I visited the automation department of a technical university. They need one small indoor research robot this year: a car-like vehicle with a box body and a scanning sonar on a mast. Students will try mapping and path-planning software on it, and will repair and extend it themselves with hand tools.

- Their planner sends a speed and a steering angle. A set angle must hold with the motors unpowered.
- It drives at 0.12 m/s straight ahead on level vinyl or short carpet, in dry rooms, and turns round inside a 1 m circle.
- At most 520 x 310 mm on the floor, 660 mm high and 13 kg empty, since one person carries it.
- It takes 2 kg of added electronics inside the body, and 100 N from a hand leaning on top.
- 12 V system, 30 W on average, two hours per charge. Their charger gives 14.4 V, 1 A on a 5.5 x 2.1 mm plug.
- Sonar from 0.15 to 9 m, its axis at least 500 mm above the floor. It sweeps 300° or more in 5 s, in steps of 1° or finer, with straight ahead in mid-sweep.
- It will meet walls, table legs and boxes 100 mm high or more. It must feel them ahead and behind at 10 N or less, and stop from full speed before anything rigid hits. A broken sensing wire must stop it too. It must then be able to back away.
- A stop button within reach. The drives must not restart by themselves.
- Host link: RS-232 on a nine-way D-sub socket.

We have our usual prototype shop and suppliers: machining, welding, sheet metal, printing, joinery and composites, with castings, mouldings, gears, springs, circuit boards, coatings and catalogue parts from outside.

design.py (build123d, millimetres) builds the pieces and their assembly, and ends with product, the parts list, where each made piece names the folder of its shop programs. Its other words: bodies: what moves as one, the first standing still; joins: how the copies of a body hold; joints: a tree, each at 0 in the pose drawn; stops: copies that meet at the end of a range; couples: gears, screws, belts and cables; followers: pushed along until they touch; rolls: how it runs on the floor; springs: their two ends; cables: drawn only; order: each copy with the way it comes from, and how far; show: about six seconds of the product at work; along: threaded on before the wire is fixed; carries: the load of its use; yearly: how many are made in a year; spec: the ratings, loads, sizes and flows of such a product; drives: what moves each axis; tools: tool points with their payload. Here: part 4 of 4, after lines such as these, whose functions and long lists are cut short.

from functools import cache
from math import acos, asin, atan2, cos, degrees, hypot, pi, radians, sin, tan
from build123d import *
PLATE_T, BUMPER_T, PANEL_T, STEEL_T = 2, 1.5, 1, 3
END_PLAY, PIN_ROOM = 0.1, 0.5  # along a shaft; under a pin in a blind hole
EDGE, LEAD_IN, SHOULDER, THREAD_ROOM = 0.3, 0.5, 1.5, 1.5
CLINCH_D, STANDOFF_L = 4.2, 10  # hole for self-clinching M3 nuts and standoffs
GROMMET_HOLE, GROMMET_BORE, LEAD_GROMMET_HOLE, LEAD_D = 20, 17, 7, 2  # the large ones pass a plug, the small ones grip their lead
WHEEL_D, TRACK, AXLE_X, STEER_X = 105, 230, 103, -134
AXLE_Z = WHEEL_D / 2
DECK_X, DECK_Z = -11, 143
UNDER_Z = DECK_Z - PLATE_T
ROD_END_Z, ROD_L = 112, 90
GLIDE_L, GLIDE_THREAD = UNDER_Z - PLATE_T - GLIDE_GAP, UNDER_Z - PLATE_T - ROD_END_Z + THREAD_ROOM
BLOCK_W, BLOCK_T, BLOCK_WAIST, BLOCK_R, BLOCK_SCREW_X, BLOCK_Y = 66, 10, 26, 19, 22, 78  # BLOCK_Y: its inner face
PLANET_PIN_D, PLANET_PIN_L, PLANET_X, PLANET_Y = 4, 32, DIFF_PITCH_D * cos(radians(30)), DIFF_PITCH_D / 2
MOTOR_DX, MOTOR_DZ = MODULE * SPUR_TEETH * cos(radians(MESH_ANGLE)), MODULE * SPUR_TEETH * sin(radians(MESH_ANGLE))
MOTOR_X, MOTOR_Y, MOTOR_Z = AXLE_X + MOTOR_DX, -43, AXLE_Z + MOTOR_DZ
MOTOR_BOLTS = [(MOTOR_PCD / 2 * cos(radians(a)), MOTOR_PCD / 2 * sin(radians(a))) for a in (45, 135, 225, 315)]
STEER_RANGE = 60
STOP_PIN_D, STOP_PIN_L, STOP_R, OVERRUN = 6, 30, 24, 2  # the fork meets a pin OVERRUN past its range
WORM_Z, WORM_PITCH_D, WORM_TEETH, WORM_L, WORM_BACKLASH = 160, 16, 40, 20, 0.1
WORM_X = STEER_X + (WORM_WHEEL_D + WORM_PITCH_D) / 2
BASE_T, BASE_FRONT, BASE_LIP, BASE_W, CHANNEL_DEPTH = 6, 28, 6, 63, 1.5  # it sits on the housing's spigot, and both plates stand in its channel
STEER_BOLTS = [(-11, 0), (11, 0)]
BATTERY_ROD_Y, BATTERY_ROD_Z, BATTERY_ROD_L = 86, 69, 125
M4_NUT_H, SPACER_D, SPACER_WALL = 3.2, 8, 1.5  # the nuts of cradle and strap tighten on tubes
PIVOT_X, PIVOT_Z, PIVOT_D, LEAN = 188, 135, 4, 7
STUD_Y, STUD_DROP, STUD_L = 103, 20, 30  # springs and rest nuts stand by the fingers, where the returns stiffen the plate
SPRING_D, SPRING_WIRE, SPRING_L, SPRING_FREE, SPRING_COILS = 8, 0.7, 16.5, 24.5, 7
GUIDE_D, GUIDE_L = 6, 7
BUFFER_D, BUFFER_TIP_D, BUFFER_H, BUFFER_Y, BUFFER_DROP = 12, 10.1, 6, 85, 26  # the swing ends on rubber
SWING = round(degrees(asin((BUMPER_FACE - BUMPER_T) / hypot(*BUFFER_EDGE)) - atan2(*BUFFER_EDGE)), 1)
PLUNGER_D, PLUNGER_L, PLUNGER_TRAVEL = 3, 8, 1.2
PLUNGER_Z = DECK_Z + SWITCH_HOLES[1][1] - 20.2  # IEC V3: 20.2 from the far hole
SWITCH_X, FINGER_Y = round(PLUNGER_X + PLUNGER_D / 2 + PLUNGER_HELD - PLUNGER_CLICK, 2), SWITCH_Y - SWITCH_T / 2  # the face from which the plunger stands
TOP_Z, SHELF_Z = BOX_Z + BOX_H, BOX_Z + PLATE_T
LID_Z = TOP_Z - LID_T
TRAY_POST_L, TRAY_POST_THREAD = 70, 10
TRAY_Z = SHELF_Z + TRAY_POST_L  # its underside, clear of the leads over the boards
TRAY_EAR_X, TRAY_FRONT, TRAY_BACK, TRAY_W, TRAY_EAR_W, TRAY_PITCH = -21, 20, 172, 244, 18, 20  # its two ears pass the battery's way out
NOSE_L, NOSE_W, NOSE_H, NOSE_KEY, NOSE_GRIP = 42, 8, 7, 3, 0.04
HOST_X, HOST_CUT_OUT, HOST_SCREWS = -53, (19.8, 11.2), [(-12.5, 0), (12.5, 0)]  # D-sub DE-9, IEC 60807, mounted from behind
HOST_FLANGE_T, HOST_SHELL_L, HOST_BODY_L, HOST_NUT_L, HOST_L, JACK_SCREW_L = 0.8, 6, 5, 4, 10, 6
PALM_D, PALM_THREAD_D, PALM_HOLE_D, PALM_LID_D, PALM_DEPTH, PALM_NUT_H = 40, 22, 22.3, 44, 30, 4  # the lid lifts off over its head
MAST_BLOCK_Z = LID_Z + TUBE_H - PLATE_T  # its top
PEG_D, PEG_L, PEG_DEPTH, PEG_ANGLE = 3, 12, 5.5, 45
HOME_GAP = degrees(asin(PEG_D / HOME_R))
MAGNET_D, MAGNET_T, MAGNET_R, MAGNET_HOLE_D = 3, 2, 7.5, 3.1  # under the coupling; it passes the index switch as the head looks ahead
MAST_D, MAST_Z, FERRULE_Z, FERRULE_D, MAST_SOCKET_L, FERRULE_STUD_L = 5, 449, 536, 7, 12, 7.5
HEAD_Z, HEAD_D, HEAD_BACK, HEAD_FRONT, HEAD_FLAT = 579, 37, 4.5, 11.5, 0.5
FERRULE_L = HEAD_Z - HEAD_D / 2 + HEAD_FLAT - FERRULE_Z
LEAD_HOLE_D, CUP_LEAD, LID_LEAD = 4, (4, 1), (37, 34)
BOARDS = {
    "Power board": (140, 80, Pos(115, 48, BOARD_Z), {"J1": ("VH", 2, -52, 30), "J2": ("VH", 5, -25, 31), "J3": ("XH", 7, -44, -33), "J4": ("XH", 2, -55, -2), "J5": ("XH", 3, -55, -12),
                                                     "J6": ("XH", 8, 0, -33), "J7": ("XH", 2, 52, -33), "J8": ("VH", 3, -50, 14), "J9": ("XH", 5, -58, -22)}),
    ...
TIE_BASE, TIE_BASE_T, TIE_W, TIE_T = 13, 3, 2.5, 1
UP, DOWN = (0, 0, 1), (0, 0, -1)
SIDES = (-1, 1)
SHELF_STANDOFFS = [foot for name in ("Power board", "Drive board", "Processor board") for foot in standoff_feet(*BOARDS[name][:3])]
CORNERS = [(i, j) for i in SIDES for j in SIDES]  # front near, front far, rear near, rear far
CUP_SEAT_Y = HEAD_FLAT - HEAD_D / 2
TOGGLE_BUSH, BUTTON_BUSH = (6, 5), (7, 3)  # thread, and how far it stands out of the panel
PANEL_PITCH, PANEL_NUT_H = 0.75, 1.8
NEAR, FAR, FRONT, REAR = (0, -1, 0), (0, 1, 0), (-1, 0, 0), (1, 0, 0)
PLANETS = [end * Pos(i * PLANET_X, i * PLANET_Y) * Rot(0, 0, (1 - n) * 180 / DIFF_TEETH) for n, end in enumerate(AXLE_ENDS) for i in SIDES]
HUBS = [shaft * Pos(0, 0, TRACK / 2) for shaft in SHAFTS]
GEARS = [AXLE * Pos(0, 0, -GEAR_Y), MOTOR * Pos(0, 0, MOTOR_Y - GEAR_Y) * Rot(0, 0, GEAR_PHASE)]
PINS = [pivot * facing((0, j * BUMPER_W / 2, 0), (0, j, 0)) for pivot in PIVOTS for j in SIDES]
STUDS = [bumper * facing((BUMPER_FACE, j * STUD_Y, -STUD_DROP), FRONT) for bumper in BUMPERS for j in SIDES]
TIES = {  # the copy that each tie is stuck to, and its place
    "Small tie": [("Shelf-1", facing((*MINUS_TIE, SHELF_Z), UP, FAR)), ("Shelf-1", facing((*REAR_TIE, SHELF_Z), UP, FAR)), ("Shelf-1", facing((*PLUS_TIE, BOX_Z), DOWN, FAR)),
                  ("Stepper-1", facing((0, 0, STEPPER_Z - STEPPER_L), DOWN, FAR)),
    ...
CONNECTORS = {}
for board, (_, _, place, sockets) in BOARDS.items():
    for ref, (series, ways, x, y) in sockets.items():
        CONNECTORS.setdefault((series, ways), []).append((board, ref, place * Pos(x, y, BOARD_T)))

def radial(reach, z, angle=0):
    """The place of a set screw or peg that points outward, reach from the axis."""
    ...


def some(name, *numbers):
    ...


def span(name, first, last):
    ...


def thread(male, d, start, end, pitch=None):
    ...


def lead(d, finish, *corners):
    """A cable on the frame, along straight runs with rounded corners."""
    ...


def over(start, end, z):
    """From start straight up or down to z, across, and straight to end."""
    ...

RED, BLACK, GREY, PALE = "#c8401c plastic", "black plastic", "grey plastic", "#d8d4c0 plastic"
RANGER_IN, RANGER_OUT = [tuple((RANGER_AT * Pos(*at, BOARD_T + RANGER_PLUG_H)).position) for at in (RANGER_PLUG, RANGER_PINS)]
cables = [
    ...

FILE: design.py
    # The head's lead is gripped in both its grommets. 260 of it lie free between them, with a loop behind the bracket; the far end of the sweep takes 170.
    {"d": LEAD_D, "finish": PALE, "through": [
        ["mast", [CUP_LEAD[0], 0, HEAD_Z + CUP_LEAD[1]], [0, 1, 0]], ["mast", [CUP_LEAD[0], HEAD_BACK + 1, HEAD_Z + CUP_LEAD[1]], [0, 1, 0]], ["mast", [13, 15, 556], [0.55, 0.2, -1]],
        ["frame", [43, 35, 484], [0.15, 0.2, -1]], ["frame", [48, 52, 448], [0, 1, -0.9]], ["frame", [40, 74, 440], [-1, 0.6, 0]], ["frame", [18, 73, 440], [-1, -0.8, 0]],
        ["frame", [14, 53, 445], [0.3, -1, 0.4]], ["frame", [27, 39, 452], [1, -0.6, 0]], *lead(LEAD_D, PALE, (*LID_LEAD, TOP_Z + 4), *over((*LID_LEAD, LID_Z), RANGER_OUT, 380)[1:])["through"]]},
]


def made(name, material, finish, **more):
    return {name: {"folder": name.lower().replace(" ", "_"), "material": material, "finish": finish, **more}}


def bought(what, *names, **more):
    return {name: {"bought": what, **more} for name in names}


SHEET, BAR, ANGLE = "aluminium 5052-H32", "aluminium 6061-T6", "aluminium 6063-T6"
STEEL, FREE_CUT, STAINLESS, BRONZE, ACETAL = "mild steel S235", "free-cutting steel 11SMnPb30", "stainless steel 303", "phosphor bronze", "acetal (POM)"
DRIVE_MOTOR = "DC gear motor 42 mm, 12 V 15 W, 1.6 ohm, 3000 rpm, planetary 139:1 with 2 degrees of lash, with quadrature encoder 32 ppr and keyed connectors"
STEERING_MOTOR = "DC gear motor 28 mm, 12 V 4 W, 6 ohm, 3000 rpm, 6:1, with keyed connector"
STEPPER = "stepper motor size 23, 1.8 deg, six leads, 10 V 0.5 A, 0.14 N m"
POT = "hollow-shaft potentiometer 10 k, 6 mm D bore, with keyed connector"
MICROSWITCH = "microswitch V3, 28 x 16 x 10, 5 A, pin plunger 0.5 N, differential travel 0.25, 4.8 mm lugs with insulated receptacles"
RAIL_BUSHES = {1: (2, 3), 2: (1, 4)}  # the pivot bushes of each side rail
CONNECTOR_COPIES = [(f"Connector {series}{ways}-{n}", board) for (series, ways), found in CONNECTORS.items() for n, (board, _, _) in enumerate(found, 1)]
TIE_COPIES = [(f"{name}-{n}", on, place) for name, found in TIES.items() for n, (on, place) in enumerate(found, 1)]


def put(names, way=None, travel=20, **more):
    names = [names] if isinstance(names, str) else names
    return {"put": names, **({"from": list(way), "travel": travel} if way else {}), **more}


def group(name, *steps):
    return {"group": name, "steps": list(steps)}


def bearing(name, n):
    return [f"{name} bearing outer-{n}", f"{name} bearing inner-{n}"]


def axis_of(place):
    return [round(v, 4) for v in Plane(place).z_dir]


def board_steps(name, first, way):
    """A board with its connectors is screwed onto its four standoffs."""
    return [group(name, put(f"{name}-1"), put([copy for copy, board in CONNECTOR_COPIES if board == name], way)), put(f"@{name}", way), put(span("Board screw", first, first + 3), way)]


def tie_steps(copy):
    """The ties' bases are stuck on before the leads are laid."""
    ways = {}
    for tie, on, place in TIE_COPIES:
        if on == copy:
            ways.setdefault(tuple(axis_of(place)), []).append(tie)
    return [put(names, way) for way, names in ways.items()]


def bumper_steps(n, name):
    """A bumper is built aside with its rail, and the two go on together."""
    outward, inward, pair = (2 * n - 1, 0, 0), axis_of(STUDS[2 * n]), (2 * n + 1, 2 * n + 2)
    back = [-v for v in inward]
    return [
        group(f"rail {n + 1}", put(f"Bumper rail-{n + 1}"), put(some("Buffer", *pair), back)),
        group(name, put(f"{name}-1"), put(some("Stud", *pair), back, 35), put(some("Spring guide", *pair), inward, 35), put(some("Bumper spring", *pair), inward, 35),
              put(f"@rail {n + 1}", inward, 50), put(some("Rest washer", *pair), inward), put(some("Rest nut", *pair), inward)),
        put(f"@{name}", outward, 80), put(span("Rail screw", 3 * n + 1, 3 * n + 3), UP),
        *[put(f"Pivot pin-{k}", axis_of(PINS[k - 1])) for k in pair],
        put(some("Pivot clip", *pair), [-v for v in outward], 8),
    ]


def switch_steps(n):
    i, j = CORNERS[n - 1]
    return [
        group(f"switch {n}", put(f"Switch bracket-{n}"), put([f"Microswitch-{n}", f"Microswitch plunger-{n}"], (0, -j, 0)), put(some("Switch screw", 2 * n - 1, 2 * n), (0, -j, 0))),
        put(f"@switch {n}", UP), put(some("Switch foot washer", 2 * n - 1, 2 * n), DOWN, 30), put(some("Switch foot screw", 2 * n - 1, 2 * n), DOWN, 30),
    ]


def axle_steps(n, outward, inward):
    """What is built aside for one end of the axle."""
    return [
        group(f"tube {n}", put(f"Axle tube-{n}"), put(f"Axle bush-{2 * n - 1}", inward), put(f"Axle bush-{2 * n}", outward), put(f"Half shaft-{n}", inward, 120),
              put(some("Planet pin", 2 * n - 1, 2 * n), inward), put(some("Planet", 2 * n - 1, 2 * n), inward, 35)),
        group(f"block {n}", put(f"Bearing block-{n}"), put(bearing("Axle", n), inward)),
        group(f"wheel {n}", put(f"Wheel disc-{n}"), put(f"Drive hub-{n}", outward, 35), put(f"Rear tyre-{n}", outward, 30)),
    ]


def post_steps(first):
    """Four countersunk screws go from outside into the tapped posts."""
    return [put(some("Post screw", first + n, first + n + 2), (0, j, 0)) for n, j in enumerate(SIDES)]


order = [
    put("Deck-1"), put("Grommet-1", UP), put(span("Cable clip", 1, 2), DOWN),
    group("drive unit", put("Motor bracket-1"), put(["Drive motor-1", "Drive motor shaft-1", "Encoder-1", "Drive motor plug-1", "Encoder plug-1"], FAR, 50), put("Gear guard-1", NEAR, 30), put(span("Drive motor screw", 1, 4), NEAR, 35),
          put("Motor gear-1", NEAR, 25), put("Gear set screw-2", axis_of(GEARS[1] * radial(0, 0)), 35)),
    put("@drive unit", DOWN, 120), put(span("Slot washer", 1, 4), UP), put(span("Slot screw", 1, 4), UP),
    *axle_steps(1, NEAR, FAR), *axle_steps(2, FAR, NEAR),
    group("axle", put("@tube 1"), put("Differential cage-1", FAR, 35), put(span("Cage screw", 1, 2), NEAR, 110), put("@tube 2", FAR, 35),
          put(span("Cage screw", 3, 4), FAR, 110), put("Axle gear-1", NEAR, 80), put("Gear set screw-1", REAR), put("@block 1", NEAR, 50), put("@block 2", FAR, 50)),
    put("@axle", [-MOTOR_DX, 0, -MOTOR_DZ], 130), put(span("Block screw", 1, 4), UP),
    *[step for n, way in ((1, NEAR), (2, FAR)) for step in (put(f"@wheel {n}", way, 40), put(f"Wheel washer-{n}", way), put(f"Wheel screw-{n}", way), put(f"Hub set screw-{n}", axis_of(HUBS[n - 1] * radial(0, 0))))],

    group("housing", put("Steering housing-1"), put(span("Stop pin", 1, 2), DOWN), put(bearing("Stem", 1), DOWN), put("Stem spacer-1", UP, 30), put(bearing("Stem", 2), UP)),
    put("@housing", DOWN, 30), put("Worm base-1", UP), put(span("Housing screw", 1, 3), UP),
    group("worm bearing", put("Worm bearing block-1"), put(bearing("Worm", 1), FAR), put(span("Retainer washer", 1, 2), FAR), put(span("Retainer screw", 1, 2), FAR)),
    group("worm drive", put("Steering motor plate-1"), put(["Steering motor-1", "Steering motor shaft-1", "Steering motor plug-1"], FAR, 30), put(span("Steering motor screw", 1, 2), NEAR), put("Worm-1", NEAR), put("Worm set screw-1", REAR), put("@worm bearing", NEAR),
          put("Retainer washer-3", NEAR), put("Retainer screw-3", NEAR)),
    group("front wheel", put("Front hub-1"), put(bearing("Wheel", 1), NEAR), put("Wheel spacer-1", FAR, 30), put(bearing("Wheel", 2), FAR), put("Front tyre-1", NEAR, 30)),
    group("fork", put("Fork-1"), put("Stem-1", UP), put(span("Fork screw", 1, 3), DOWN), put("Stub axle-1", NEAR), put("Stub washer-1", FAR), put("Stub nut-1", FAR), put("@front wheel", NEAR, 35), put("Wheel washer-3", NEAR), put("Wheel screw-3", NEAR)),
    put("@fork", DOWN, 90), put("Key-1", REAR, 10), put("Worm wheel-1", UP, 50), put("Stem nut-1", UP, 30),
    put("@worm drive", path=[[0, 0, CHANNEL_DEPTH + END_PLAY], [6, 0, 0], [0, 0, 50]]), put(span("Base screw", 1, 4), DOWN),
    put("Pot plate-1", UP), put(span("Cheek screw", 1, 4), UP), put(["Potentiometer-1", "Potentiometer rotor-1", "Potentiometer plug-1"], UP), put(span("Pot screw", 1, 2), UP),

    *[step for n, way in ((1, NEAR), (2, FAR)) for step in (group(f"side rail {n}", put(f"Side rail-{n}"), put(some("Pivot bush", *RAIL_BUSHES[n]), way)), put(f"@side rail {n}", way, 30))],
    put(span("Support rod", 1, 6), UP, 60), put(span("Support nut", 1, 6), UP, 65), put(span("Support nut", 7, 12), DOWN, 52), put(span("Glide", 1, 2), DOWN, 40),
    *[step for n in (1, 2, 3, 4) for step in switch_steps(n)],
    *bumper_steps(0, "Front bumper"), *bumper_steps(1, "Rear bumper"),

    put(span("Battery rod", 1, 2), UP, 80), put(some("Battery nut", 1, 2), UP, 50), put(span("Strap spacer", 1, 2), UP, 50),
    put(span("Cradle spacer", 1, 2), DOWN, 75), put("Battery cradle-1", DOWN, 30), put(span("Cradle nut", 1, 2), DOWN),
    put(span("Support nut", 13, 18), UP),
    group("service panel", put("Service bracket-1"), put(span("Bracket nut", 3, 4), DOWN, 30), put(["Main switch-1", "Motor switch-1", "Start button-1"], NEAR, 50), put([*span("Switch nut", 1, 2), "Start button nut-1"], FAR),
          put(["Fuse holder-1", "Charge socket-1"], FAR, 40), put(["Fuse holder nut-1", "Charge socket nut-1"], NEAR, 35), put("Fuse boot-1", NEAR),
          put("Host socket-1", NEAR, 40), put(span("Jack screw", 1, 2), FAR)),
    group("button bracket", put("Button bracket-1"), put(span("Bracket nut", 1, 2), DOWN)),
    group("shelf", put("Shelf-1"), put(span("Standoff", 1, 12), DOWN), put(span("Socket nut", 1, 2), DOWN), put(span("Panel nut", 1, 2), FAR), put(span("Panel nut", 3, 4), NEAR), put(some("Grommet", 2, 3), UP), *tie_steps("Shelf-1"),
          put("@button bracket", DOWN), put("@service panel", DOWN), put(span("Bracket screw", 1, 4), UP),
          put("Stop button-1", FAR, 30), put("Stop button nut-1", NEAR), put("Button cap-1", NEAR),
          put("Harness socket-1", UP, 30), put(span("Socket screw", 1, 2), UP)),
    put("@shelf", UP, 60), put(span("Support nut", 19, 20), UP), put(span("Tray post", 1, 4), UP), put("Harness plug-1", path=[[0, 0, -NOSE_H - 1], [0, -40, 0]]),
    put(span("Corner post", 1, 4), UP, 30), *post_steps(1), *tie_steps("Corner post-3"), *tie_steps("Corner post-4"),
    *board_steps("Power board", 1, UP), *board_steps("Drive board", 5, UP), *board_steps("Processor board", 9, UP),
    put("Tray-1", UP, 30), put(span("Tray screw", 1, 4), UP),
    *[step for n, way in ((1, FAR), (2, NEAR)) for step in (group(f"long rail {n}", put(f"Long rail-{n}"), put(some("Panel nut", 2 * n + 3, 2 * n + 4), way, 25), put([*some("Bridge nut", n, n + 2, n + 4, n + 6), *some("Lid nut", n + 4, n + 6)], DOWN, 25)), put(f"@long rail {n}", UP, 25))],
    *post_steps(5), *tie_steps("Long rail-1"),
    *[step for n in (1, 2) for step in (group(f"end rail {n}", put(f"End rail-{n}"), put(some("Lid nut", 2 * n - 1, 2 * n), DOWN, 25)), put(f"@end rail {n}", UP, 25))],

    # The battery goes in from above, with the fuse out; its tabs are covered before strap and spanner come near.
    # To change it, lid, strap and receptacles come off, and it lifts out ahead of the scanner's bridge.
    group("strap", put("Battery strap-1"), put("Battery pad-1", DOWN)),
    put("Battery-1", path=[[0, 0, 180], [-85, 0, 0], [0, 0, 180]]), put(span("Pole receptacle", 1, 2), NEAR, 15), put("@strap", UP, 260), put(some("Battery nut", 3, 4), UP),

    group("coupling", put("Coupling-1"), put("Peg-1", axis_of(radial(0, 0, PEG_ANGLE))), put("Index magnet-1", DOWN)),
    group("mast block", put("Mast block-1"), put("Home screw-1", UP, 35)),
    group("mast bracket", put("Mast bracket-1"), put("Index switch-1", NEAR, 30), put("@mast block", NEAR, 60), put(span("Mast block screw", 1, 2), UP), put("Mast bush-1", UP, 25),
          put("@coupling", NEAR, 45), put("Mast rod-1", UP, 45), put("Mast set screw-2", NEAR), put("Mast collar-1", UP, 65), put("Mast set screw-3", FAR)),
    group("head", put("Sensor cup-1"), put("Head grommet-1", FAR), put("Transducer-1", NEAR), put("Bezel-1", NEAR), put("Ferrule-1", DOWN)),
    group("scanner", put("Scanner bridge-1"), put(span("Standoff", 13, 20), UP), put(span("Lead grommet", 1, 2), UP), put("Stepper spacer-1", DOWN), put(["Stepper-1", "Stepper shaft-1"], DOWN, 25), put("@mast bracket", UP, 25),
          put(span("Nut strip", 1, 2), FAR, 60), put(span("Stepper screw", 1, 4), DOWN, 55), put("Mast set screw-1", NEAR), put("@head", UP),
          *board_steps("Scanner board", 13, DOWN), put("Ranging module-1", DOWN), put(span("Board screw", 17, 20), DOWN), *tie_steps("Stepper-1")),
    put("@scanner", UP, 60), put(span("Bridge screw", 1, 4), UP),
    group("stop bridge", put("Stop bridge-1"), put("Palm button-1", UP, 40), put("Palm button nut-1", DOWN, 40)),
    put("@stop bridge", UP, 60), put(span("Bridge screw", 5, 8), UP),

    put("Side panel-1", NEAR), put(span("Side panel screw", 1, 4), NEAR), put("Side panel-2", FAR), put(span("Side panel screw", 5, 8), FAR),
    put("End panel-1", FRONT), put(span("End panel screw", 1, 4), FRONT), put("End panel-2", REAR), put(span("End panel screw", 5, 8), REAR),
    put("Lid-1", UP, 170), put([*span("Lid screw", 1, 4), *span("Lid corner screw", 1, 4)], UP),
]

product = {
    "name": "3 V.A. research vehicle",
    "yearly": 1,
    "pieces": {
        **made("Deck", BAR, "#2e3335 paint"),
        **made("Side rail", ANGLE, "aluminium"),
        **made("Battery cradle", STEEL, "blackened steel"),
        **made("Battery strap", STEEL, "blackened steel"),
        **made("Cradle spacer", STEEL, "blackened steel"),
        **made("Strap spacer", STEEL, "blackened steel"),
        **made("Glide", ACETAL, "black plastic", threads=[thread(False, 4, (0, 0, -M4_NUT_H - PIN_ROOM), (0, 0, -GLIDE_THREAD))]),
        **made("Bearing block", BAR, "black anodised"),
        **made("Axle tube", BAR, "black anodised"),
        **made("Axle bush", BRONZE, "bronze"),
        **made("Differential cage", BAR, "black anodised"),
        **made("Half shaft", "steel C45", "blackened steel"),
        **made("Planet", BRONZE, "bronze"),
        **made("Axle gear", "steel C45", "blackened steel"),
        **made("Motor gear", "steel C45", "blackened steel"),
        **made("Gear guard", SHEET, "black anodised"),
        **made("Motor bracket", STEEL, "blackened steel"),
        **made("Wheel disc", BAR, "aluminium"),
        **made("Drive hub", BAR, "aluminium"),
        **made("Front hub", BAR, "aluminium"),
        **made("Stub axle", FREE_CUT, "blackened steel"),
        **made("Wheel spacer", FREE_CUT, "blackened steel"),
        **made("Fork", STEEL, "blackened steel"),
        **made("Stem", "steel C45", "blackened steel"),
        **made("Stem spacer", FREE_CUT, "blackened steel"),
        **made("Steering housing", BAR, "aluminium"),
        **made("Worm", "steel C45", "steel"),
        **made("Worm wheel", BRONZE, "bronze"),
        **made("Worm base", BAR, "black anodised"),
        **made("Steering motor plate", BAR, "aluminium"),
        **made("Worm bearing block", BAR, "aluminium"),
        **made("Pot plate", SHEET, "aluminium"),
        **made("Front bumper", SHEET, "aluminium"),
        **made("Rear bumper", SHEET, "aluminium"),
        **made("Bumper rail", SHEET, "aluminium"),
        **made("Pivot pin", STAINLESS, "stainless steel"),
        **made("Pivot bush", BRONZE, "bronze"),
        **made("Bumper spring", "spring steel", "steel"),

        **made("Spring guide", ACETAL, "white plastic", threads=[thread(False, 3, (0, 0, 0), (0, 0, GUIDE_L))]),
        **made("Switch bracket", ANGLE, "aluminium"),
        **made("Shelf", SHEET, "aluminium"),
        **made("Tray", SHEET, "aluminium"),
        **made("Corner post", ANGLE, "aluminium"),
        **made("Long rail", ANGLE, "aluminium"),
        **made("End rail", ANGLE, "aluminium"),
        **made("Side panel", SHEET, "aluminium"),
        **made("End panel", SHEET, "aluminium"),
        **made("Lid", "acrylic", "#b9b184 plastic"),
        **made("Button bracket", ANGLE, "aluminium"),
        **made("Service bracket", SHEET, "aluminium"),
        **made("Scanner bridge", SHEET, "aluminium"),
        **made("Stop bridge", SHEET, "aluminium"),
        **made("Stepper spacer", SHEET, "aluminium"),
        **made("Nut strip", STEEL, "blackened steel"),
        **made("Mast bracket", ANGLE, "aluminium"),
        **made("Mast block", ACETAL, "#d2480f plastic"),
        **made("Mast bush", BRONZE, "bronze"),
        **made("Coupling", BAR, "aluminium"),
        **made("Mast collar", BAR, "aluminium"),
        **made("Mast rod", "stainless steel 420", "stainless steel"),
        **made("Ferrule", "brass C360", "brass", threads=[thread(True, 4, (0, 0, FERRULE_L + 1.5), (0, 0, FERRULE_L + FERRULE_STUD_L))]),
        **made("Sensor cup", BAR, "black anodised", threads=[thread(False, 4, (0, CUP_SEAT_Y, 0), (0, CUP_SEAT_Y + FERRULE_STUD_L + THREAD_ROOM, 0))]),
        **made("Bezel", "brass C360", "brass"),
        **{name: piece for board in BOARDS for name, piece in made(board, "FR4", "green plastic").items()},

        **bought(DRIVE_MOTOR, "Drive motor", finish="blackened steel", material="steel", grams=560, threads=[thread(False, 4, (x, y, 0), (x, y, -7)) for x, y in MOTOR_BOLTS]),
        **bought(DRIVE_MOTOR, "Drive motor shaft", finish="steel", material="steel", grams=12),
        **bought(DRIVE_MOTOR, "Encoder", finish=BLACK, material="PA6", grams=20),
        **bought(DRIVE_MOTOR, "Drive motor plug", "Encoder plug", finish="white plastic", material="PA6", grams=1),
        **bought(STEERING_MOTOR, "Steering motor plug", finish="white plastic", material="PA6", grams=1),
        **bought(STEERING_MOTOR, "Steering motor", finish="steel", material="steel", grams=170, threads=[thread(False, 3, (x, y, 0), (x, y, -7)) for x, y in STEER_BOLTS]),
        **bought(STEERING_MOTOR, "Steering motor shaft", finish="steel", material="steel", grams=6),
        **bought(STEPPER, "Stepper", finish="steel", material="steel", grams=380),
        **bought(STEPPER, "Stepper shaft", finish="steel", material="steel", grams=5),
        **bought(POT, "Potentiometer", finish="blue plastic", material="PA6", grams=10),
        **bought(POT, "Potentiometer rotor", "Potentiometer plug", finish="white plastic", material="PA6", grams=1),
        **bought(MICROSWITCH, "Microswitch", finish=BLACK, material="PA6", grams=6),
        **bought(MICROSWITCH, "Microswitch plunger", finish="red plastic", material="PA6", grams=0.1),
        **bought("keyed 15-way panel socket for blades, 10 A", "Harness socket", finish="#d9cfb4 plastic", material="PA6", grams=18),
        **bought("keyed 15-way hooded blade plug, 10 A", "Harness plug", finish="#dcd8d0 plastic", material="PA6", grams=18),
        **bought("sealed lead battery 12 V 7 Ah, 151 x 65 x 94", "Battery", finish=BLACK, material="ABS", grams=2500),
        **bought("self-adhesive foam strip 20 x 100 x 5", "Battery pad", finish="black rubber", material="foam", grams=1.5),
        **bought("electrostatic ultrasonic transducer 50 kHz, Polaroid series 7000, 29 mm", "Transducer", finish="#4a4526 paint", material="steel", grams=5),
        **bought("Hall switch 5 V, open collector, flat case with lead", "Index switch", finish=BLACK, material="PA6", grams=0.3),
        **bought(f"MAGNET {MAGNET_D}x{MAGNET_T}", "Index magnet"),
        **bought(f"FOOT {BUFFER_D}x{BUFFER_H}", "Buffer"),
        **bought("sonar ranging module 12 V, 49.4 kHz, 0.15 to 9 m", "Ranging module", finish="green plastic", material="FR4", grams=22),
        **bought("panel fuse holder with fuse 5 x 20, 5 A slow, ceramic", "Fuse holder", finish=BLACK, material="PA6", grams=8, threads=[thread(True, 12, (0, 0, 0), (0, 0, -10), 1)]),
        **bought("insulating boot for a 5 x 20 panel fuse holder", "Fuse boot", finish="black rubber", material="rubber", grams=1),
        **bought("push-on receptacle 4.8 x 0.8 in a fully insulating housing, 15 A", "Pole receptacle", finish="blue plastic", material="PA6", grams=1.5),
        **bought("D-sub DE-9 panel socket with solder cups and riveted M3 nuts", "Host socket", finish="zinc steel", material="steel", grams=6, threads=[thread(False, 3, (x, y, 0), (x, y, -HOST_NUT_L)) for x, y in HOST_SCREWS]),
        **bought("D-sub jack screw, 4-40 UNC inside, M3 x 6 outside", "Jack screw", finish="steel", material="brass", grams=1, threads=[thread(True, 3, (0, 0, 0), (0, 0, -JACK_SCREW_L))]),
        **{name: piece for tie, length in zip(TIES, (70, 100, 140)) for name, piece in
           bought(f"cable tie {TIE_W} x {length} on a self-adhesive base {TIE_BASE} x {TIE_BASE}", tie, finish="white plastic", material="PA6", grams=0.6).items()},
        **bought("solid rubber tyre 105 x 22", "Rear tyre", finish="black rubber", material="rubber", grams=85),
        **bought("solid rubber tyre 105 x 24", "Front tyre", finish="black rubber", material="rubber", grams=145),
        **bought("rubber grommet for a 20 mm hole", "Grommet", finish="black rubber", material="rubber", grams=1),
        **bought("rubber strain-relief grommet for a 7 mm hole, gripping a 2 mm lead", "Lead grommet", finish="black rubber", material="rubber", grams=0.3),
        **bought("rubber strain-relief sleeve for a 4 mm hole, gripping a 2 mm lead", "Head grommet", finish="black rubber", material="rubber", grams=0.1),
        **bought("self-adhesive cable clip", "Cable clip", finish=BLACK, material="PA6", grams=1),
        **bought("parallel key DIN 6885 A 3 x 3 x 10", "Key", finish="steel", material="steel", grams=0.7),
        **{name: piece for series, ways in CONNECTORS for name, piece in
           bought(f"JST {series} keyed header and plug, {ways}-way, {10 if series == 'VH' else 3} A", f"Connector {series}{ways}", finish="white plastic", material="PA6", grams=1).items()},
        **bought("miniature toggle switch, 10 A", "Main switch", "Motor switch", finish="steel", material="PA6", grams=5, threads=[thread(True, TOGGLE_BUSH[0], (0, 0, -PLATE_T), (0, 0, TOGGLE_BUSH[1]), PANEL_PITCH)]),
        **bought("miniature latching push button, 3 A, break contact", "Stop button", finish=BLACK, material="PA6", grams=4, threads=[thread(True, BUTTON_BUSH[0], (0, 0, -PLATE_T), (0, 0, BUTTON_BUSH[1]), PANEL_PITCH)]),
        **bought("miniature momentary push button, 3 A, make contact", "Start button", finish=BLACK, material="PA6", grams=4, threads=[thread(True, BUTTON_BUSH[0], (0, 0, -PLATE_T), (0, 0, BUTTON_BUSH[1]), PANEL_PITCH)]),
        **bought("red push-on cap for a 4 mm plunger", "Button cap", finish="#b5201a plastic", material="ABS", grams=0.3),
        **bought("one-piece emergency-stop button for a 22 mm hole, red 40 mm head, twist to release, 3 A, break contact", "Palm button", finish="#b5201a plastic", material="PA6", grams=45,
                 threads=[thread(True, PALM_THREAD_D, (0, 0, 0), (0, 0, -12), 1)]),
        **bought("panel nut M22 x 1", "Palm button nut", finish=BLACK, material="PA6", grams=2, threads=[thread(False, PALM_THREAD_D, (0, 0, 0), (0, 0, PALM_NUT_H), 1)]),
        **bought(f"hexagon spacer M4 x {TRAY_POST_L}, 7 across flats, tapped at both ends", "Tray post", finish="zinc steel", material="steel", grams=21,
                 threads=[thread(False, 4, (0, 0, 0), (0, 0, TRAY_POST_THREAD)), thread(False, 4, (0, 0, TRAY_POST_L), (0, 0, TRAY_POST_L - TRAY_POST_THREAD))]),
        **bought("panel nut M6 x 0.75", "Switch nut", finish="steel", material="brass", grams=0.4, threads=[thread(False, TOGGLE_BUSH[0], (0, 0, 0), (0, 0, PANEL_NUT_H), PANEL_PITCH)]),
        **bought("panel nut M7 x 0.75", "Stop button nut", "Start button nut", finish="steel", material="brass", grams=0.6, threads=[thread(False, BUTTON_BUSH[0], (0, 0, 0), (0, 0, PANEL_NUT_H), PANEL_PITCH)]),
        **bought("JACK 5.5x2.1", "Charge socket"),
        **bought("BEARING 6902", "Axle bearing outer", "Axle bearing inner"),
        **bought("BEARING 6000", "Stem bearing outer", "Stem bearing inner"),
        **bought("BEARING 688", "Wheel bearing outer", "Wheel bearing inner"),
        **bought("BEARING 625", "Worm bearing outer", "Worm bearing inner"),
        **bought("ISO7380 M3x5", "Pot screw"),
        **bought("ISO7380 M3x6", "Board screw", "Rail screw", "Retainer screw"),
        **bought("ISO7380 M3x6", "Side panel screw", "End panel screw", finish="stainless steel"),
        **bought("ISO7380 M3x8", "Lid screw", finish="stainless steel"),
        **bought("ISO7380 M3x8", "Cheek screw", "Bracket screw", "Socket screw", "Switch foot screw"),
        **bought("ISO7380 M3x10", "Mast block screw", "Lid corner screw", finish="stainless steel"),
        **bought("ISO7380 M3x12", "Steering motor screw", "Base screw"),
        **bought("ISO7380 M3x14", "Switch screw"),
        **bought("ISO7380 M4x8", "Slot screw", finish="blackened steel"),
        **bought("ISO7380 M4x8", "Fork screw", "Tray screw"),
        **bought("ISO7380 M4x16", "Housing screw", finish="blackened steel"),
        **bought("ISO7380 M4x10", "Drive motor screw"),
        **bought("ISO7380 M5x10", "Wheel screw", finish="blackened steel"),
        **bought("ISO7380 M5x12", "Block screw", finish="blackened steel"),
        **bought("ISO10642 M3x8", "Bridge screw", "Post screw"),
        **bought("ISO4762 M3x30", "Home screw"),
        **bought("ISO4762 M4x18", "Stepper screw"),
        **bought("ISO4762 M4x14", "Cage screw"),
        **bought("ISO4026 M3x4", "Worm set screw"),
        **bought("ISO4026 M3x6", "Mast set screw"),
        **bought("ISO4026 M4x6", "Gear set screw", "Hub set screw"),
        **bought("CLINCH M3", "Panel nut", "Lid nut", "Bridge nut", "Bracket nut", "Socket nut"),
        **bought("ISO4032 M4", "Support nut", "Battery nut", finish="brass"),
        **bought("ISO10511 M3", "Rest nut"),
        **bought("ISO10511 M4", "Cradle nut", finish="blackened steel"),
        **bought("ISO7040 M8", "Stub nut"),
        **bought("ISO4035 M8x1", "Charge socket nut"),
        **bought("ISO4035 M10x1", "Stem nut"),
        **bought("ISO4035 M12x1", "Fuse holder nut"),
        **bought("ISO7089 M3", "Rest washer", "Retainer washer", "Switch foot washer"),
        **bought("ISO7089 M4", "Slot washer", finish="blackened steel"),
        **bought("ISO7089 M5", "Wheel washer", finish="blackened steel"),
        **bought("ISO7089 M8", "Stub washer"),
        **bought("DIN6799 3.2", "Pivot clip"),
        **bought(f"ROD M4x{ROD_L}", "Support rod", finish="#7a6238 paint"),
        **bought(f"ROD M4x{BATTERY_ROD_L}", "Battery rod", finish="blackened steel"),
        **bought(f"STUD M3x{STUD_L}", "Stud"),
        **bought(f"STANDOFF M3x{STANDOFF_L}", "Standoff"),
        **bought(f"ISO2338 {STOP_PIN_D}x{STOP_PIN_L}", "Stop pin"),
        **bought(f"ISO2338 {PLANET_PIN_D}x{PLANET_PIN_L}", "Planet pin"),
        **bought(f"ISO2338 {PEG_D}x{PEG_L}", "Peg"),
    },
    "bodies": {
        "frame": ["Deck-1"],
        "axle": [*span("Axle tube", 1, 2), *span("Axle bush", 1, 4), *span("Axle bearing inner", 1, 2), "Differential cage-1", *span("Cage screw", 1, 4), *span("Planet pin", 1, 4), "Axle gear-1", "Gear set screw-1"],
        **{name: [f"{part}-{n}" for part in ("Half shaft", "Drive hub", "Hub set screw", "Wheel disc", "Rear tyre", "Wheel washer", "Wheel screw")] for n, name in enumerate(("near wheel", "far wheel"), 1)},
        **{f"planet {n}": [f"Planet-{n}"] for n in (1, 2, 3, 4)},
        "motor shaft": ["Drive motor shaft-1", "Motor gear-1", "Gear set screw-2"],
        "fork": ["Stem-1", "Fork-1", *span("Fork screw", 1, 3), *span("Stem bearing inner", 1, 2), "Stem spacer-1", "Key-1", "Worm wheel-1", "Stem nut-1", "Potentiometer rotor-1",
                 "Stub axle-1", "Stub washer-1", "Stub nut-1", *span("Wheel bearing inner", 1, 2), "Wheel spacer-1", "Wheel washer-3", "Wheel screw-3"],
        "front wheel": ["Front hub-1", "Front tyre-1", *span("Wheel bearing outer", 1, 2)],
        "worm": ["Worm-1", "Worm set screw-1", "Worm bearing inner-1", "Retainer washer-3", "Retainer screw-3", "Steering motor shaft-1"],
        "mast": ["Mast rod-1", "Stepper shaft-1", "Coupling-1", "Peg-1", "Index magnet-1", *span("Mast set screw", 1, 3), "Mast collar-1", "Ferrule-1", "Sensor cup-1", "Head grommet-1", "Transducer-1", "Bezel-1"],
        **{name.lower(): [f"{name}-1", *[copy for part in ("Stud", "Spring guide", "Rest washer", "Rest nut") for copy in some(part, n, n + 1)]] for name, n in (("Front bumper", 1), ("Rear bumper", 3))},
        **{f"plunger {n}": [f"Microswitch plunger-{n}"] for n in (1, 2, 3, 4)},
    },
    "joins": [
        *[[f"Axle bearing outer-{n}", f"Bearing block-{n}", "press"] for n in (1, 2)],
        *[[f"Axle bearing inner-{n}", f"Axle tube-{n}", "press"] for n in (1, 2)],  # a push fit against the tube's shoulder
        *[[f"Axle bush-{n}", f"Axle tube-{(n + 1) // 2}", "glue"] for n in (1, 2, 3, 4)],
        *[[f"Planet pin-{n}", f"Axle tube-{(n + 1) // 2}", "press"] for n in (1, 2, 3, 4)],
        *[[f"Stem bearing outer-{n}", "Steering housing-1", "press"] for n in (1, 2)],
        *[[f"Wheel bearing outer-{n}", "Front hub-1", "press"] for n in (1, 2)],
        *[[f"Stop pin-{n}", "Steering housing-1", "press"] for n in (1, 2)],
        *[[f"Cable clip-{n}", "Deck-1", "glue"] for n in (1, 2)],
        *[[tie, on, "glue"] for tie, on, _ in TIE_COPIES],
        ["Worm bearing outer-1", "Worm bearing block-1", "press"],
        *[[f"Drive hub-{n}", f"Wheel disc-{n}", "press"] for n in (1, 2)],
        *[[f"Rear tyre-{n}", f"Wheel disc-{n}", "press"] for n in (1, 2)], ["Front tyre-1", "Front hub-1", "press"],  # stretched over the rim
        *[[f"Stud-{n}", "Front bumper-1" if n < 3 else "Rear bumper-1", "press"] for n in (1, 2, 3, 4)],
        *[[f"Pivot bush-{n}", f"Side rail-{rail}", "press"] for rail, bushes in RAIL_BUSHES.items() for n in bushes],
        *[[f"Buffer-{n}", f"Bumper rail-{(n + 1) // 2}", "glue"] for n in (1, 2, 3, 4)],
        ["Battery pad-1", "Battery strap-1", "glue"],
        *[[f"Pole receptacle-{n}", "Battery-1", "press"] for n in (1, 2)], ["Fuse boot-1", "Fuse holder-1", "press"],  # pushed on
        *[[f"Standoff-{n}", "Shelf-1" if n <= len(SHELF_STANDOFFS) else "Scanner bridge-1", "press"] for n in range(1, 21)],
        *[[f"Panel nut-{n}", "Shelf-1" if n <= 4 else f"Long rail-{(n - 3) // 2}", "press"] for n in range(1, 9)],
        *[[f"Lid nut-{n}", f"End rail-{(n + 1) // 2}" if n <= 4 else f"Long rail-{2 - n % 2}", "press"] for n in range(1, 9)],
        *[[f"Bridge nut-{n}", f"Long rail-{2 - n % 2}", "press"] for n in range(1, 9)],
        *[[f"Bracket nut-{n}", "Button bracket-1" if n < 3 else "Service bracket-1", "press"] for n in (1, 2, 3, 4)],
        *[[f"Socket nut-{n}", "Shelf-1", "press"] for n in (1, 2)],
        ["Harness plug-1", "Harness socket-1", "press"],  # the socket's contacts grip its blades
        *[[copy, f"{board}-1", "solder"] for copy, board in CONNECTOR_COPIES],  # the header is soldered; its plug, drawn as one with it, pulls off
        ["Mast bush-1", "Mast block-1", "press"], ["Peg-1", "Coupling-1", "press"], ["Mast rod-1", "Ferrule-1", "glue"],
        ["Index magnet-1", "Coupling-1", "glue"], ["Index switch-1", "Mast bracket-1", "glue"],
        ["Transducer-1", "Sensor cup-1", "glue"], ["Bezel-1", "Sensor cup-1", "press"], ["Head grommet-1", "Sensor cup-1", "press"],
        ["Button cap-1", "Stop button-1", "press"],  # pushed on, as the two are sold
    ],
    "joints": [
        {"name": "drive", "type": "hinge", "on": "frame", "moves": "axle", "at": [AXLE_X, 0, AXLE_Z], "axis": list(NEAR)},
        *[{"name": name, "type": "hinge", "on": "axle", "moves": name, "at": [AXLE_X, j * BLOCK_Y, AXLE_Z], "axis": list(NEAR)} for j, name in zip(SIDES, ("near wheel", "far wheel"))],
        *[{"name": f"planet {n}", "type": "hinge", "on": "axle", "moves": f"planet {n}", "at": list(planet.position), "axis": list(NEAR)} for n, planet in enumerate(PLANETS, 1)],
        {"name": "motor shaft", "type": "hinge", "on": "frame", "moves": "motor shaft", "at": [MOTOR_X, MOTOR_Y, MOTOR_Z], "axis": list(NEAR)},
        {"name": "steer", "type": "hinge", "on": "frame", "moves": "fork", "at": [STEER_X, 0, UNDER_Z], "axis": list(UP), "range": [-STEER_RANGE, STEER_RANGE]},
        {"name": "front wheel", "type": "hinge", "on": "fork", "moves": "front wheel", "at": [STEER_X, 0, AXLE_Z], "axis": list(NEAR)},
        {"name": "worm", "type": "hinge", "on": "frame", "moves": "worm", "at": [WORM_X, 0, WORM_Z], "axis": list(NEAR)},
        {"name": "scan", "type": "hinge", "on": "frame", "moves": "mast", "at": [0, 0, MAST_BLOCK_Z], "axis": list(UP), "range": [round(HOME_GAP - 270, 1), round(90 - HOME_GAP, 1)]},
        *[{"name": name, "type": "hinge", "on": "frame", "moves": name, "at": [DECK_X + i * PIVOT_X, 0, PIVOT_Z], "axis": [0, i, 0], "range": [0, SWING]} for i, name in zip(SIDES, ("front bumper", "rear bumper"))],
        *[{"name": f"plunger {n}", "type": "slide", "on": "frame", "moves": f"plunger {n}", "at": [DECK_X + i * SWITCH_X, j * FINGER_Y, PLUNGER_Z], "axis": [i, 0, 0], "range": [0, PLUNGER_TRAVEL]} for n, (i, j) in enumerate(CORNERS, 1)],
    ],
    "stops": [
        {"joint": "front bumper", "at": 0, "between": ["Rest washer-1", "Bumper rail-1"]}, {"joint": "front bumper", "at": SWING, "between": ["Front bumper-1", "Buffer-1"]},
        {"joint": "rear bumper", "at": 0, "between": ["Rest washer-3", "Bumper rail-2"]}, {"joint": "rear bumper", "at": SWING, "between": ["Rear bumper-1", "Buffer-3"]},
        *[{"joint": "scan", "at": round(at, 1), "between": ["Peg-1", "Home screw-1"]} for at in (HOME_GAP - 270, 90 - HOME_GAP)],
    ],
    "couples": [
        {"follows": "motor shaft", "drive": "drive", "ratio": -1, "between": ["Motor gear-1", "Axle gear-1"]},
        *[{"follows": f"planet {n}", "drive": "near wheel", "ratio": -1, "between": [f"Planet-{n}", "Half shaft-1"]} for n in (1, 2)],
        *[{"follows": f"planet {n}", "drive": f"planet {n - 2}", "ratio": -1, "between": [f"Planet-{n}", f"Planet-{n - 2}"]} for n in (3, 4)],
        {"follows": "far wheel", "drive": "planet 3", "ratio": -1, "between": ["Half shaft-2", "Planet-3"]},
        {"follows": "worm", "drive": "steer", "ratio": WORM_TEETH, "between": ["Worm-1", "Worm wheel-1"]},
    ],
    "followers": [{"joint": f"plunger {n}", "between": [f"Microswitch plunger-{n}", "Front bumper-1" if n < 3 else "Rear bumper-1"], "toward": 1} for n in (1, 2, 3, 4)],
    "springs": [{"copy": f"Bumper spring-{n}", "from": ["front bumper" if n < 3 else "rear bumper", list((stud * Pos(0, 0, BUMPER_T)).position)], "to": ["frame", list((stud * Pos(0, 0, BUMPER_T + SPRING_L)).position)]} for n, stud in enumerate(STUDS, 1)],
    "drives": [
        {"joint": "drive", "by": ["Drive motor-1", "Drive motor shaft-1"], "rated": 1.4, "peak": 2.7, "speed": 130, "brake": False},  # 0.12 m/s straight ahead, from which it stops within the bumpers' travel; peak at 1.2 A
        {"joint": "steer", "by": ["Steering motor-1", "Steering motor shaft-1"], "rated": 0.5, "peak": 1, "speed": 75, "brake": False},
        {"joint": "scan", "by": ["Stepper-1", "Stepper shaft-1"], "rated": 0.03, "peak": 0.05, "speed": 84, "brake": False},  # half-stepped at 0.39 A, the motor gives 0.07 at its weakest step, less 0.02 of detent
    ],
    "tools": [{"on": "Tray-1", "at": [(TRAY_FRONT + TRAY_BACK) / 2, 0, TRAY_Z + 50], "payload_kg": 2}],
    "rolls": {"along": list(FRONT), "wheels": [["front wheel", "Front tyre-1"], ["drive", "Rear tyre-1"], ["drive", "Rear tyre-2"]], "driven_by": "drive"},  # straight ahead only, where the differential turns as one
    "carries": [{"on": ["Tray-1"], "newtons": 20}],
    "cables": cables,
    "order": order,
    "show": [
        {"move": {"scan": -110}, "seconds": 1.4},
        {"move": {"drive": 230, "scan": 40}, "seconds": 1.8},
        {"move": {"front bumper": LEAN - 1}, "seconds": 0.3},
        {"move": {"drive": 115, "front bumper": 0, "scan": -35}, "seconds": 0.9},
        {"move": {"steer": 35, "scan": -90}, "seconds": 0.7},
        {"move": {"steer": -35, "scan": -170}, "seconds": 1},
        {"move": {"steer": 0, "scan": -90, "drive": 185}, "seconds": 1},
    ],
    "spec": {"grams": 11700, "volts": 12, "watts": 30, "run_hours": 2},
}
